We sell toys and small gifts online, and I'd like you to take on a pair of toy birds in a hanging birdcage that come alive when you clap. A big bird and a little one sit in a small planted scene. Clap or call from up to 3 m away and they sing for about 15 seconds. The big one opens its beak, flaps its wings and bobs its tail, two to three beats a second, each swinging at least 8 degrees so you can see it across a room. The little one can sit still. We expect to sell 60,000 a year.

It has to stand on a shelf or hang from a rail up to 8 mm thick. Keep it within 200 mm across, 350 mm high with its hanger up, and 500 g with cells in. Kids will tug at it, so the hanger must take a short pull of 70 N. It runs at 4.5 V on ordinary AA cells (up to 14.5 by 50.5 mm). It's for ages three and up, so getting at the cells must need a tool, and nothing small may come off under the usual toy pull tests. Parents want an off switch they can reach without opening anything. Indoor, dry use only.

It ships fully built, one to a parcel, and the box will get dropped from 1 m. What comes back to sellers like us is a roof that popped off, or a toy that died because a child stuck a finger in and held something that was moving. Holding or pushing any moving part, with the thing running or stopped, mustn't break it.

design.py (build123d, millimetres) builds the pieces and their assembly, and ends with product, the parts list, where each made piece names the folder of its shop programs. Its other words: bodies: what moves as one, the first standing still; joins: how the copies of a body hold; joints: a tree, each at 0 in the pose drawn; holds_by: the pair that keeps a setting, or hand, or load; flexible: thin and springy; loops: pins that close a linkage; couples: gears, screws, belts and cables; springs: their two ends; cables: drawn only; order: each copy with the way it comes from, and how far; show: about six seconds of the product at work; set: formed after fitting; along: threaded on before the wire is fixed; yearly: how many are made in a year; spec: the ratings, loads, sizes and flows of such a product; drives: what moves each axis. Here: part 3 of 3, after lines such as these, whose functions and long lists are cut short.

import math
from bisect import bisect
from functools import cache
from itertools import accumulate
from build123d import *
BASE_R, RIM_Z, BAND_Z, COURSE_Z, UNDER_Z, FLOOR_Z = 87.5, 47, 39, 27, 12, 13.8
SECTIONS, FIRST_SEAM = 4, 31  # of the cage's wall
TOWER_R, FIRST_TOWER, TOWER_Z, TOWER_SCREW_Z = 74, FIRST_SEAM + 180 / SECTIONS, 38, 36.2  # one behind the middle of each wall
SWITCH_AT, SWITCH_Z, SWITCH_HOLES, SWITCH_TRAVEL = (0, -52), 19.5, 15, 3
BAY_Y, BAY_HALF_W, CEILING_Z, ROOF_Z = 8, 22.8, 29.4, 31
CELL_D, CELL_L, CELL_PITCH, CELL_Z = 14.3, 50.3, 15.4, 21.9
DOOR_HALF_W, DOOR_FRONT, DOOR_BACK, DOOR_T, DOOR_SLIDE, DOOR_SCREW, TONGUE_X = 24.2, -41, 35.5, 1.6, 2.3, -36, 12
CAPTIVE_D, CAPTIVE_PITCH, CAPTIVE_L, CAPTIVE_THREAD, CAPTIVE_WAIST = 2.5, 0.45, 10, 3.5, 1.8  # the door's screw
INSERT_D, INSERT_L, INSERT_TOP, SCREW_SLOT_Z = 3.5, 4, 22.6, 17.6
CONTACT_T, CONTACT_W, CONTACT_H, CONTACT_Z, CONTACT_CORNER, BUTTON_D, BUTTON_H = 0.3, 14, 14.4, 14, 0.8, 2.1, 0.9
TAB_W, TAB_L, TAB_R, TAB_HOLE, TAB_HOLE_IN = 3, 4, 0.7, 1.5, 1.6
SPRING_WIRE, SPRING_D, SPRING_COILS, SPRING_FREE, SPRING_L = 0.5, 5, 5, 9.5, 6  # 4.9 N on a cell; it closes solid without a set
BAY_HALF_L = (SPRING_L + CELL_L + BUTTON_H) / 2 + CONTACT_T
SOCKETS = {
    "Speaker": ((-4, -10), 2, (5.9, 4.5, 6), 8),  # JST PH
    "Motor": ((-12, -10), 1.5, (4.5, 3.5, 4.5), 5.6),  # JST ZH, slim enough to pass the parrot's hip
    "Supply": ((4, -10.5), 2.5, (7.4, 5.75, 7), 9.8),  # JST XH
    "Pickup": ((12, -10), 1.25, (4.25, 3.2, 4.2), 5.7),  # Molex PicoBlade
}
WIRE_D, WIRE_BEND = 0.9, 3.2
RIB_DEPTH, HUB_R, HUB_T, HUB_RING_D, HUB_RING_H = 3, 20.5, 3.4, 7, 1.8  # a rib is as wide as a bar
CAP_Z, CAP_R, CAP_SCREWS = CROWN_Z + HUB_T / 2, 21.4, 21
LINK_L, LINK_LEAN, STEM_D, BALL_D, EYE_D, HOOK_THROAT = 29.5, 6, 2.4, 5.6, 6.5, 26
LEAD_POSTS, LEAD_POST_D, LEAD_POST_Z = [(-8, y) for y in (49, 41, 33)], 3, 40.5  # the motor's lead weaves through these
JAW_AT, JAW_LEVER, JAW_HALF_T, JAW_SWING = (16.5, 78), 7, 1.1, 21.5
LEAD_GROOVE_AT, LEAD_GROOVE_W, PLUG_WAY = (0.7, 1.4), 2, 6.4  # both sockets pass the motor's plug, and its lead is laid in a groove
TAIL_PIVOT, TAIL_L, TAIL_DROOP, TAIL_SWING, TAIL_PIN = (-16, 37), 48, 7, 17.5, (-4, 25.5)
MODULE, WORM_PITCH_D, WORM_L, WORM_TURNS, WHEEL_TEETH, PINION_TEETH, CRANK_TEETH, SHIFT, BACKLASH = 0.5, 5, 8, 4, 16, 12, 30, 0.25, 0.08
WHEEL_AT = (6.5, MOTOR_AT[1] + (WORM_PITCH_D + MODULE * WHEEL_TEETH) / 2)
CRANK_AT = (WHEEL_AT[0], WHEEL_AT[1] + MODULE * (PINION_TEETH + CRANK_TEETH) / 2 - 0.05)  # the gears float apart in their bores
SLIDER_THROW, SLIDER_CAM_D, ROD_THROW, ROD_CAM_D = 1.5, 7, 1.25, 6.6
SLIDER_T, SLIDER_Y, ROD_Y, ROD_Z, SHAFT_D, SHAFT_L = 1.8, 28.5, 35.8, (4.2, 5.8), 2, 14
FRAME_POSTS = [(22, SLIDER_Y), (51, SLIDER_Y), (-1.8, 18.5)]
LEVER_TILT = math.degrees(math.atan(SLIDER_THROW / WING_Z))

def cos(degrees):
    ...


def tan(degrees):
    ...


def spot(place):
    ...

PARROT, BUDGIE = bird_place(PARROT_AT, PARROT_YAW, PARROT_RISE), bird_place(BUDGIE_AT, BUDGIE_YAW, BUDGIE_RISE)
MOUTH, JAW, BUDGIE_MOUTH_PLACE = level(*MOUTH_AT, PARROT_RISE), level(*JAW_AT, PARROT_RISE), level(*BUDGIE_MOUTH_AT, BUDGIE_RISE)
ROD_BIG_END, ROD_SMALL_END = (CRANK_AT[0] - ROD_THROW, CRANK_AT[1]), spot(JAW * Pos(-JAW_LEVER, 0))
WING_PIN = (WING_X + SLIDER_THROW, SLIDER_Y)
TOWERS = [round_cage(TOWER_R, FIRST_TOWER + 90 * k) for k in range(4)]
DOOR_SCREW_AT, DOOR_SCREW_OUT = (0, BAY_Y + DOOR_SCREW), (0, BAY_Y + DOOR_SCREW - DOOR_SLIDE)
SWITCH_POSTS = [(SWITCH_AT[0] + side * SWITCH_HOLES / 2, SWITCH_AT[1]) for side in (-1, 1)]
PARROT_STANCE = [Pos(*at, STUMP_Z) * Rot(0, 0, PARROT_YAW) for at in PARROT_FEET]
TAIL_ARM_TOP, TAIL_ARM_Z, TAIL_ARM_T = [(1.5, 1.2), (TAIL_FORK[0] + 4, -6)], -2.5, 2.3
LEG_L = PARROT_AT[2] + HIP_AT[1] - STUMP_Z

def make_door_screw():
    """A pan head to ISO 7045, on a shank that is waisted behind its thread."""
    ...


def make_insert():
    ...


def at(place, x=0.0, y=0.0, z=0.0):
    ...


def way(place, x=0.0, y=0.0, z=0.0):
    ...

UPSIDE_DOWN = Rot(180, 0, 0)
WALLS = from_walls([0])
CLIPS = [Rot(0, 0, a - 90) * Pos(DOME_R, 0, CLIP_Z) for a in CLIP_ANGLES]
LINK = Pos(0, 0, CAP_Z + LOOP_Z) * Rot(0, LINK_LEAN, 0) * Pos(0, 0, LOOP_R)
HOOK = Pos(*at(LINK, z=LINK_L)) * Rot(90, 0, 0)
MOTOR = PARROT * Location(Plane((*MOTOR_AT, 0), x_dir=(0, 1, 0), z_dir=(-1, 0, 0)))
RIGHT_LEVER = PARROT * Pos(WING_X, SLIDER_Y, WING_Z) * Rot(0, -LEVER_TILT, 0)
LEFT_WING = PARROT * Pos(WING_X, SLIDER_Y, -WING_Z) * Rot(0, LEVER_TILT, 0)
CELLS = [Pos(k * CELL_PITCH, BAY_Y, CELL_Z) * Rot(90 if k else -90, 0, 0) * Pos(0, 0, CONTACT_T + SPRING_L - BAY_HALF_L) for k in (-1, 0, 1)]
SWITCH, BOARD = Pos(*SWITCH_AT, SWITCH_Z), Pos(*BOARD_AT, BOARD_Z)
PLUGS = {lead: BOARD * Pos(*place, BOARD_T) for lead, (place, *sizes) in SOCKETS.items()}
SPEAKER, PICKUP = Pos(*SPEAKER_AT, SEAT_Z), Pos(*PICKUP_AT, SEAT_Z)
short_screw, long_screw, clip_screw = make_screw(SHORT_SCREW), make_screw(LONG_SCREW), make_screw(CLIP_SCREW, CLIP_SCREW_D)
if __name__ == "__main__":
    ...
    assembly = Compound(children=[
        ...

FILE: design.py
        *[Pos(*place, SWITCH_Z + 0.5) * short_screw for place in SWITCH_POSTS],  # Short screw
        Pos(*DOOR_SCREW_AT, UNDER_Z) * UPSIDE_DOWN * make_door_screw(),  # Door screw-1
        Pos(*DOOR_SCREW_AT, INSERT_TOP) * make_insert(),  # Door insert-1
        *[Pos(*place, TOWER_SCREW_Z) * UPSIDE_DOWN * long_screw for place in TOWERS],  # Long screw
        *[Pos(side * CAP_SCREWS / 2, 0, CAP_Z - HUB_T) * UPSIDE_DOWN * long_screw for side in (-1, 1)],  # Long screw
    ])


def moulded(folder, material, colour, **more):
    return {"folder": folder, "material": material, "finish": f"{colour} plastic", **more}


def connector(name, grams):
    return {"bought": name, "material": "PA6", "finish": "white plastic", "grams": grams}


def copies(name, first, last):
    return [f"{name}-{k}" for k in range(first, last + 1)]


def put(names, direction, travel):
    return {"put": [names] if isinstance(names, str) else names, "from": direction, "travel": travel}


def hinge(name, moves, place, point, axis, on="cage", **more):
    return {"name": name, "type": "hinge", "on": on, "moves": moves, "at": at(place, *point), "axis": way(place, *axis), **more}


def wire(colour, *corners):
    """A 28 AWG wire that runs straight from corner to corner, and takes each in an arc."""
    corners = [Vector(corner) for corner in corners]
    ways = [(b - a).normalized() for a, b in zip(corners, corners[1:])]
    through = [(corners[0], ways[0])]
    for corner, before, after in zip(corners[1:], ways, ways[1:]):
        half = before.get_angle(after) / 2
        middle = corner + (after - before).normalized() * WIRE_BEND * (1 / cos(half) - 1)
        through += [(corner - before * WIRE_BEND * tan(half), before), (middle, (before + after).normalized()), (corner + after * WIRE_BEND * tan(half), after)]
    through.append((corners[-1], ways[-1]))
    return {"d": WIRE_D, "finish": f"{colour} plastic", "through": [["cage", [round(v, 3) for v in p], [round(v, 4) for v in h]] for p, h in through]}


def from_plug(name, pole, over=-1):
    """Up out of one pole of a plug, over toward the front (-1) or back (1), and down again."""
    place, pitch, size, top = SOCKETS[name]
    return [at(PLUGS[name], pole * pitch / 2, y, z) for y, z in ((0, top), (0, 13.5), (8 * over, 13.5), (12 * over, 5))]


def to_motor(side):
    """From the motor's plug through a loop that lets the deck be laid aside, round the deck's three posts, up the right leg's groove, and past the motor to a tab."""
    weave = [(x + 3.2 * (-1) ** k, y) for k, (x, y) in enumerate(LEAD_POSTS)]
    loop = [(x, y, 43.9 + side / 2) for x, y in ((-2 - side, 21), (26, 30), (44, 30), (44, 50), (4, 62), (-11, 57), *weave, (-10, 17))]
    leg = [at(PARROT_STANCE[0], LEAD_GROOVE_AT[0] + 0.55, LEAD_GROOVE_AT[1] + side / 2, z) for z in (-16, LEG_L + 11.5)]
    inside = ([(11.5, 2.4, 4.6), (26, 1.6, 2.6)] if side > 0 else [(12, 1.4, 3.6), (26, 0.6, -2.6)]) + [(39.4, y, 2 * side) for y in (1.3, 5)]
    return from_plug("Motor", -side, 1)[:3] + loop + [(-10 + side / 2, 8, 52), *leg] + [at(PARROT, *point) for point in inside]


UP, DOWN, RIGHT, LEFT = [0, 0, 1], [0, 0, -1], way(PARROT, z=1), way(PARROT, z=-1)
ACROSS, ALONG, BACKWARD = (0, 0, 1), (1, 0, 0), (0, 1, 0)
RATIO = WHEEL_TEETH * CRANK_TEETH / PINION_TEETH
TAB_Z, TAB_REACH = ROOF_Z + CONTACT_T, BAY_HALF_L - CONTACT_T - TAB_R - 1
FRONT_TAB_Y, BACK_TAB_Y = BAY_Y - TAB_REACH, BAY_Y + TAB_REACH
CONTACTS = copies("Bridge contact", 1, 2) + copies("End contact", 1, 2)
SPRUNG = {"Cell spring-1": "Bridge contact-2", "Cell spring-2": "Bridge contact-1", "Cell spring-3": "End contact-2"}
FROND_COLOURS = {"Red": "#c8403c", "Brown": "#84403a", "Yellow": "#e3cf4a"}
PARROT_RED, CLAW, GEAR_WHITE = "#c23a3c", "#34342e", "#f0eee4"
MOTOR_NAME, SWITCH_NAME = "130 brushed DC motor 4.5 V 6500 rpm, 2 mN m and 0.5 A at stall, with knurled shaft and 100 nF suppressor", "slide switch, single pole, ears at 15 mm, 10 mm knob, 30 V 1 A"

product = {
    "name": "Sound-activated caged toy birds",
    "yearly": 60000,
    "pieces": {
        "Base": moulded("base", "ABS", "#f75a3c"),
        "Battery door": moulded("door", "ABS", "#f75a3c"),
        "Door screw": {"bought": "captive pan-head screw M2.5 x 10, cross recess, shank waisted to 1.8", "material": "mild steel S235", "finish": "zinc steel", "grams": 0.5,
                       "threads": [{"male": True, "d": CAPTIVE_D, "pitch": CAPTIVE_PITCH, "from": [0, 0, CAPTIVE_THREAD - CAPTIVE_L], "to": [0, 0, -CAPTIVE_L]}]},
        "Door insert": {"bought": "INSERT M2.5x4"},
        "Bridge contact": {"folder": "bridge_contact", "material": "steel DC01", "finish": "nickel", "set": True},
        "End contact": {"folder": "end_contact", "material": "steel DC01", "finish": "nickel", "set": True},
        "Cell spring": {"folder": "cell_spring", "material": "spring steel", "finish": "nickel"},
        "Cell": {"bought": "CELL AA", "grams": 23},
        "Sound board": {"folder": "board", "material": "FR4"},
        "Speaker socket": connector("JST PH socket B2B-PH-K, 2 poles, 2 A", 0.15),
        "Speaker plug": connector("JST PH plug PHR-2, 2 poles, 2 A", 0.1),
        "Motor socket": connector("JST ZH socket B2B-ZR, 2 poles, 1 A", 0.08),
        "Motor plug": connector("JST ZH plug ZHR-2, 2 poles, 1 A", 0.05),
        "Supply socket": connector("JST XH socket B2B-XH-A, 2 poles, 3 A", 0.25),
        "Supply plug": connector("JST XH plug XHP-2, 2 poles, 3 A", 0.2),
        "Pickup socket": connector("Molex PicoBlade socket 53047-0210, 2 poles, 1 A", 0.06),
        "Pickup plug": connector("Molex PicoBlade plug 51021-0200, 2 poles, 1 A", 0.04),
        "Speaker": {"bought": "speaker 29 mm, 8 ohm 0.5 W", "finish": "zinc steel", "grams": 6},
        "Sound pickup": {"bought": "piezo disc 27 mm", "finish": "brass", "grams": 1.8},
        "Switch": {"bought": SWITCH_NAME, "finish": "zinc steel", "grams": 0.9},
        "Switch knob": {"bought": SWITCH_NAME, "finish": "black plastic", "grams": 0.2},
        "Deck": moulded("deck", "ABS", "#33392f"),
        **{f"{name} frond": moulded("frond", "LDPE", colour, flexible=True) for name, colour in FROND_COLOURS.items()},
        "Cage wall": moulded("wall", "ABS", "#dcdae8"),
        "Dome": moulded("dome", "ABS", "#dcdae8"),
        "Hoop clip": {"folder": "clip", "material": "stainless spring steel 301", "finish": "stainless steel", "flexible": True},
        "Cap": moulded("cap", "PA6-GF30", "#26282b"),
        "Link": moulded("link", "PA6-GF30", "#26282b"),
        "Hook": moulded("hook", "PA6-GF30", "#323335"),
        "Hanger pin": {"bought": "coiled spring pin ISO 8750 1.5 x 6", "material": "spring steel", "finish": "blackened steel", "grams": 0.06},
        "Parrot right half": moulded("parrot_right", "ABS", PARROT_RED),
        "Parrot left half": moulded("parrot_left", "ABS", PARROT_RED),
        "Upper beak": moulded("upper_beak", "ABS", "#2e2d32"),
        "Lower beak": moulded("lower_beak", "ABS", "#2e2d32"),
        "Right wing": moulded("right_wing", "ABS", "#cf4840"),
        "Left wing": moulded("left_wing", "ABS", "#cf4840"),
        "Wing lever": moulded("wing_lever", "ABS", PARROT_RED),
        "Tail": moulded("tail", "ABS", "#a3b832"),
        "Parrot leg": moulded("parrot_leg", "ABS", CLAW),
        "Right gear frame": moulded("right_frame", "ABS", GEAR_WHITE),

        "Left gear frame": moulded("left_frame", "ABS", GEAR_WHITE),
        "Motor": {"bought": MOTOR_NAME, "finish": "zinc steel", "grams": 12},
        "Motor rotor": {"bought": MOTOR_NAME, "finish": "steel", "grams": 5.5},
        "Worm": moulded("worm", "PA6", GEAR_WHITE),
        "Worm wheel": moulded("worm_wheel", "acetal (POM)", GEAR_WHITE),
        "Crank gear": moulded("crank_gear", "PA6", GEAR_WHITE),
        "Gear pin": {"bought": "ISO2338 2x14"},
        "Slider": moulded("slider", "acetal (POM)", GEAR_WHITE),
        "Beak rod": moulded("beak_rod", "acetal (POM)", GEAR_WHITE),
        "Small bird right half": moulded("small_bird_right", "ABS", "#d2d6d6"),
        "Small bird left half": moulded("small_bird_left", "ABS", "#d2d6d6"),
        "Small right wing": moulded("small_right_wing", "ABS", "#2a62ac"),
        "Small left wing": moulded("small_left_wing", "ABS", "#2a62ac"),
        "Small beak": moulded("small_beak", "ABS", "#a8303c"),
        "Small tail": moulded("small_tail", "ABS", "#2a62ac"),
        "Small leg": moulded("small_leg", "ABS", CLAW),
        "Eye": {"bought": "glass bead 3.5 mm", "material": "glass", "finish": "black plastic", "grams": 0.06},
        "Short screw": {"bought": "TAPPING 2.2x6.5"},
        "Long screw": {"bought": "TAPPING 2.2x9.5"},
        "Clip screw": {"bought": "TAPPING 1.6x6"},
    },
    "bodies": {
        "cage": ["Base-1"], "rotor": ["Motor rotor-1", "Worm-1"], "worm wheel": ["Worm wheel-1"], "crank": ["Crank gear-1"], "slider": ["Slider-1"], "beak rod": ["Beak rod-1"],
        "lower beak": ["Lower beak-1"], "tail": ["Tail-1"], "right wing": ["Right wing-1", "Wing lever-1"], "left wing": ["Left wing-1", "Wing lever-2"],
        "link": ["Link-1", "Hanger pin-1", "Hanger pin-2"], "hook": ["Hook-1"], "switch knob": ["Switch knob-1"],
    },
    "joins": [
        ["Worm-1", "Motor rotor-1", "press"],  # the shaft's knurl, which carries the torque, is not drawn
        *[[name, "Link-1", "press"] for name in copies("Hanger pin", 1, 2)],  # the coiled pins are 1.62 to 1.73 across when free, and drawn plain as fitted
        ["Parrot left half-1", "Parrot right half-1", "glue"], ["Small bird left half-1", "Small bird right half-1", "glue"],
        ["Right wing-1", "Wing lever-1", "glue"], ["Left wing-1", "Wing lever-2", "glue"],
        *[[name, f"Parrot {side} half-1", "glue"] for k, side in ((1, "right"), (2, "left")) for name in (f"Parrot leg-{k}", f"Eye-{k}", "Upper beak-1")],
        *[[name, f"Small bird {side} half-1", "glue"] for k, side in ((1, "right"), (2, "left")) for name in (f"Small leg-{k}", f"Eye-{k + 2}", f"Small {side} wing-1", "Small beak-1", "Small tail-1")],
        *[[name, "Deck-1", "glue"] for name in copies("Parrot leg", 1, 2) + copies("Small leg", 1, 2)],
        *[[f"{colour} frond-1", "Deck-1", "snap"] for colour in FROND_COLOURS],
        ["Right gear frame-1", "Parrot right half-1", "glue"], ["Door insert-1", "Base-1", "press"],
        *[[name, "Base-1", "stake"] for name in CONTACTS], *[[spring, plate, "solder"] for spring, plate in SPRUNG.items()],
        *[[wall, other, "snap"] for wall in copies("Cage wall", 1, SECTIONS) for other in ("Deck-1", "Dome-1")],
        ["Speaker-1", "Base-1", "glue"], ["Sound pickup-1", "Base-1", "glue"],
        *[[f"{lead} socket-1", "Sound board-1", "solder"] for lead in SOCKETS],  # by two pins through the board, which are not drawn
        *[[f"{lead} plug-1", f"{lead} socket-1", "press"] for lead in SOCKETS],  # a keyed friction lock that comes out by hand
        # The clips snap on; their screws lock the dome on the walls' catches
        *[[f"Hoop clip-{k}", "Dome-1", "snap"] for k in range(1, 5)], *[[f"Hoop clip-{k}", f"Cage wall-{w}", "snap"] for k, w in zip(range(1, 5), (4, 4, 1, 2))],
    ],
    # Gears, eccentrics and pivots run in a little silicone grease, which is not drawn
    "joints": [
        hinge("crank", "crank", PARROT, CRANK_AT, ACROSS),
        hinge("worm wheel", "worm wheel", PARROT, WHEEL_AT, ACROSS),
        hinge("motor", "rotor", MOTOR, (0, 0), ACROSS),
        {"name": "slider", "type": "slide", "on": "cage", "moves": "slider", "at": at(PARROT, *FRAME_POSTS[0]), "axis": way(PARROT, x=-1), "range": [0, 2 * SLIDER_THROW]},
        hinge("beak rod", "beak rod", PARROT, (*ROD_BIG_END, sum(ROD_Z) / 2), ACROSS, on="crank"),
        hinge("beak", "lower beak", PARROT, spot(JAW), (0, 0, -1), range=[-0.5, JAW_SWING + 0.5]),
        hinge("tail", "tail", PARROT, TAIL_PIVOT, (0, 0, -1), range=[0, TAIL_SWING]),
        hinge("right wing", "right wing", RIGHT_LEVER, (0, 0), BACKWARD, range=[0, 2 * LEVER_TILT]),
        hinge("left wing", "left wing", LEFT_WING, (0, 0), (0, -1, 0), range=[0, 2 * LEVER_TILT]),
        # Link and hook are loose shackles, drawn as they hang: the link also slides and tilts on the loop, and both lie down when the cage stands
        hinge("link", "link", LINK, (0, 0), ALONG, slack=True),
        hinge("hook", "hook", HOOK, (0, 0), ACROSS, on="link", slack=True),
        {"name": "switch", "type": "slide", "on": "cage", "moves": "switch knob", "at": at(SWITCH), "axis": [1, 0, 0], "range": [0, SWITCH_TRAVEL], "holds_by": ["Switch knob-1", "Switch-1"]},
    ],
    "loops": [
        {"type": "slot", "between": ["slider", "crank"], "at": at(PARROT, CRANK_AT[0] + SLIDER_THROW, CRANK_AT[1]), "axis": RIGHT, "along": way(PARROT, y=1)},
        {"between": ["beak rod", "lower beak"], "at": at(PARROT, *ROD_SMALL_END, sum(ROD_Z) / 2), "axis": RIGHT},
        {"type": "slot", "between": ["tail", "slider"], "at": at(PARROT, *TAIL_PIN, TAIL_ARM_Z), "axis": RIGHT, "along": way(PARROT, y=1)},
        *[{"type": "slot", "between": [name, "slider"], "at": at(PARROT, WING_PIN[0], WING_PIN[1] + side), "axis": way(PARROT, y=1), "along": way(place, z=1)}
          for name, place, side in (("right wing", RIGHT_LEVER, 1), ("left wing", LEFT_WING, -1))],
    ],
    "springs": [{"copy": name, "from": ["cage", at(place, z=-SPRING_L)], "to": ["cage", at(place)]} for name, place in zip(SPRUNG, CELLS)],
    # The motor drives the worm wheel and that the crank; the train is listed backward from the crank
    "couples": [
        {"follows": "worm wheel", "drive": "crank", "ratio": -CRANK_TEETH / PINION_TEETH, "between": ["Worm wheel-1", "Crank gear-1"]},
        {"follows": "motor", "drive": "worm wheel", "ratio": WHEEL_TEETH, "between": ["Worm-1", "Worm wheel-1"]},
    ],
    # 0.8 mN m at 6500 rpm and 2 mN m at stall, through 40 to 1 at 32% efficiency
    "drives": [{"joint": "crank", "by": ["Motor-1", "Motor rotor-1"], "rated": 0.01, "peak": 0.025, "speed": 6500 * 6 / RATIO}],
    # Supply: three AA cells, 4.5 V, 0.8 A at most. Plus runs through the slide switch, which stops everything, to socket J1 and the 1 A resettable fuse F1.
    # The switch stands at off; slid to the right, it joins its middle tab to its right one.
    # Motor, 0.5 A at stall: transistor Q3 and socket J2, both wires up the right leg. Speaker, 0.25 A: Q4 and J3. Piezo pickup: J4 into Q1 and Q2.
    "cables": [
        wire("red", (-CELL_PITCH, FRONT_TAB_Y, TAB_Z), (-CELL_PITCH, FRONT_TAB_Y, TAB_Z + 7), (-6, -38, 39), at(SWITCH, 0, 0, 16), at(SWITCH, 0, 0, 8.5)),
        wire("red", *from_plug("Supply", -1), (3, -36, 40), at(SWITCH, 3, 0, 16), at(SWITCH, 3, 0, 8.5)),
        wire("black", *from_plug("Supply", 1), (12, -26, 38), (28, -22, 36), (31, 22, 38), (CELL_PITCH, BACK_TAB_Y, TAB_Z + 7), (CELL_PITCH, BACK_TAB_Y, TAB_Z)),
        *[wire("black", *to_motor(side)) for side in (1, -1)],
        *[wire("green", *from_plug("Speaker", pole), (-22, -25 - pole, 37), at(SPEAKER, 10.5, -2.5 * pole, 12), at(SPEAKER, 10.5, -2.5 * pole, 5)) for pole in (-1, 1)],
        *[wire(colour, *from_plug("Pickup", pole), (23, -25 + pole, 42), at(PICKUP, x, 0, 16), at(PICKUP, x, 0, z)) for colour, pole, x, z in (("red", -1, -6, 0.55), ("white", 1, -11.5, 0.3))],
    ],
    # Wires are soldered to their tabs as each part goes in. The motor comes with its lead and plug, which drops through the right hip's socket and later the stump's; the leg is glued in over the lead.
    "order": [
        put("Base-1", UP, 50),
        put("Door insert-1", UP, 20),
        put("End contact-1", DOWN, 30),
        *[step for (spring, plate), place in zip(SPRUNG.items(), CELLS)
          for step in ({"group": f"sprung {plate}", "steps": [put(plate, UP, 10), put(spring, way(place, z=1), 10)]}, put(f"@sprung {plate}", DOWN, 30))],
        put(["Speaker-1", "Sound pickup-1"], UP, 40),
        put(["Switch-1", "Switch knob-1"], UP, 45),
        put(copies("Short screw", 6, 7), UP, 40),
        {"group": "board", "steps": [put("Sound board-1", UP, 10), put([f"{lead} socket-1" for lead in SOCKETS], UP, 10)]},
        put("@board", UP, 25),
        put(copies("Short screw", 4, 5), UP, 25),
        put(["Speaker plug-1", "Supply plug-1", "Pickup plug-1"], UP, 15),
        {"group": "motor", "steps": [put(["Motor-1", "Motor rotor-1"], RIGHT, 20), put("Worm-1", way(MOTOR, z=1), 12)]},
        {"group": "drive", "steps": [
            put("Left gear frame-1", RIGHT, 20), put(copies("Gear pin", 1, 2), RIGHT, 20), put("@motor", RIGHT, 25),
            put("Worm wheel-1", RIGHT, 20), put("Slider-1", RIGHT, 20), put("Crank gear-1", RIGHT, 20), put("Beak rod-1", RIGHT, 20),
            put("Right gear frame-1", RIGHT, 25), put(copies("Short screw", 1, 3), RIGHT, 20)]},
        # The right half shuts its lever in and is glued on the frame. Turned over, it is the nest in which tail, beak and the other lever stand, and can be tried, before the left half closes.
        {"group": "parrot", "steps": [
            put("@drive", RIGHT, 20), put("Wing lever-1", way(RIGHT_LEVER, z=1), 25), put("Parrot right half-1", RIGHT, 30),
            put("Tail-1", LEFT, 25), put("Lower beak-1", LEFT, 25), put("Wing lever-2", way(LEFT_WING, z=-1), 25), put("Parrot left half-1", LEFT, 30), put("Upper beak-1", way(PARROT * MOUTH, x=1), 20),
            put("Right wing-1", way(RIGHT_LEVER, z=1), 20), put("Left wing-1", way(LEFT_WING, z=-1), 20),
            put("Eye-1", RIGHT, 15), put("Eye-2", LEFT, 15), put(copies("Parrot leg", 1, 2), DOWN, 15)]},
        {"group": "small bird", "steps": [
            put("Small bird left half-1", way(BUDGIE, z=1), 15), put("Small tail-1", way(BUDGIE, z=1), 15), put("Small beak-1", way(BUDGIE, z=1), 15), put("Small bird right half-1", way(BUDGIE, z=1), 20),
            put(["Small right wing-1", "Eye-3"], way(BUDGIE, z=1), 15), put(["Small left wing-1", "Eye-4"], way(BUDGIE, z=-1), 15), put(copies("Small leg", 1, 2), DOWN, 15)]},
        {"group": "scene", "steps": [
            put("Deck-1", UP, 20), put("@parrot", UP, 40), put("@small bird", UP, 80), put("Yellow frond-1", UP, 8), put("Brown frond-1", UP, 8), put("Red frond-1", UP, 8),
            *[put(f"Cage wall-{k + 1}", way(place, x=1), 40) for k, place in enumerate(WALLS)]]},
        put("Motor plug-1", UP, 15),
        put("@scene", UP, 30),
        put(copies("Long screw", 1, 4), DOWN, 45),
        {"group": "hanger", "steps": [put("Link-1", UP, 10), put("Hook-1", UP, 15), put("Hanger pin-2", [0, -1, 0], 10)]},
        {"group": "roof", "steps": [put("Dome-1", UP, 10), put("Cap-1", UP, 20), put(copies("Long screw", 5, 6), DOWN, 20), put("@hanger", way(LINK, z=1), 15), put("Hanger pin-1", [0, -1, 0], 10)]},
        put("@roof", UP, 30),
        *[put(f"{name}-{k + 1}", way(place, x=1), 12) for k, place in enumerate(CLIPS) for name in ("Hoop clip", "Clip screw")],
        put(copies("Cell", 1, 3), DOWN, 30),
        {"put": ["Battery door-1"], "path": [[0, -DOOR_SLIDE, 0], [0, 0, -20]]},
        put("Door screw-1", DOWN, 20),
    ],
    "show": [
        {"move": {"switch": SWITCH_TRAVEL}, "seconds": 0.4},
        {"move": {"crank": 1620}, "seconds": 2.2, "steady": True},
        {"move": {"crank": 1800}, "seconds": 0.8},
        {"move": {"crank": 3600}, "seconds": 2.4, "steady": True},
    ],
    "spec": {"size": [175, 175, 317], "grams": 415, "volts": 4.5, "use": "toy", "loads": [{"on": "Hook-1", "newtons": 70, "way": way(LINK, z=1), "at": at(LINK, z=LINK_L + HOOK_THROAT)}]},
}
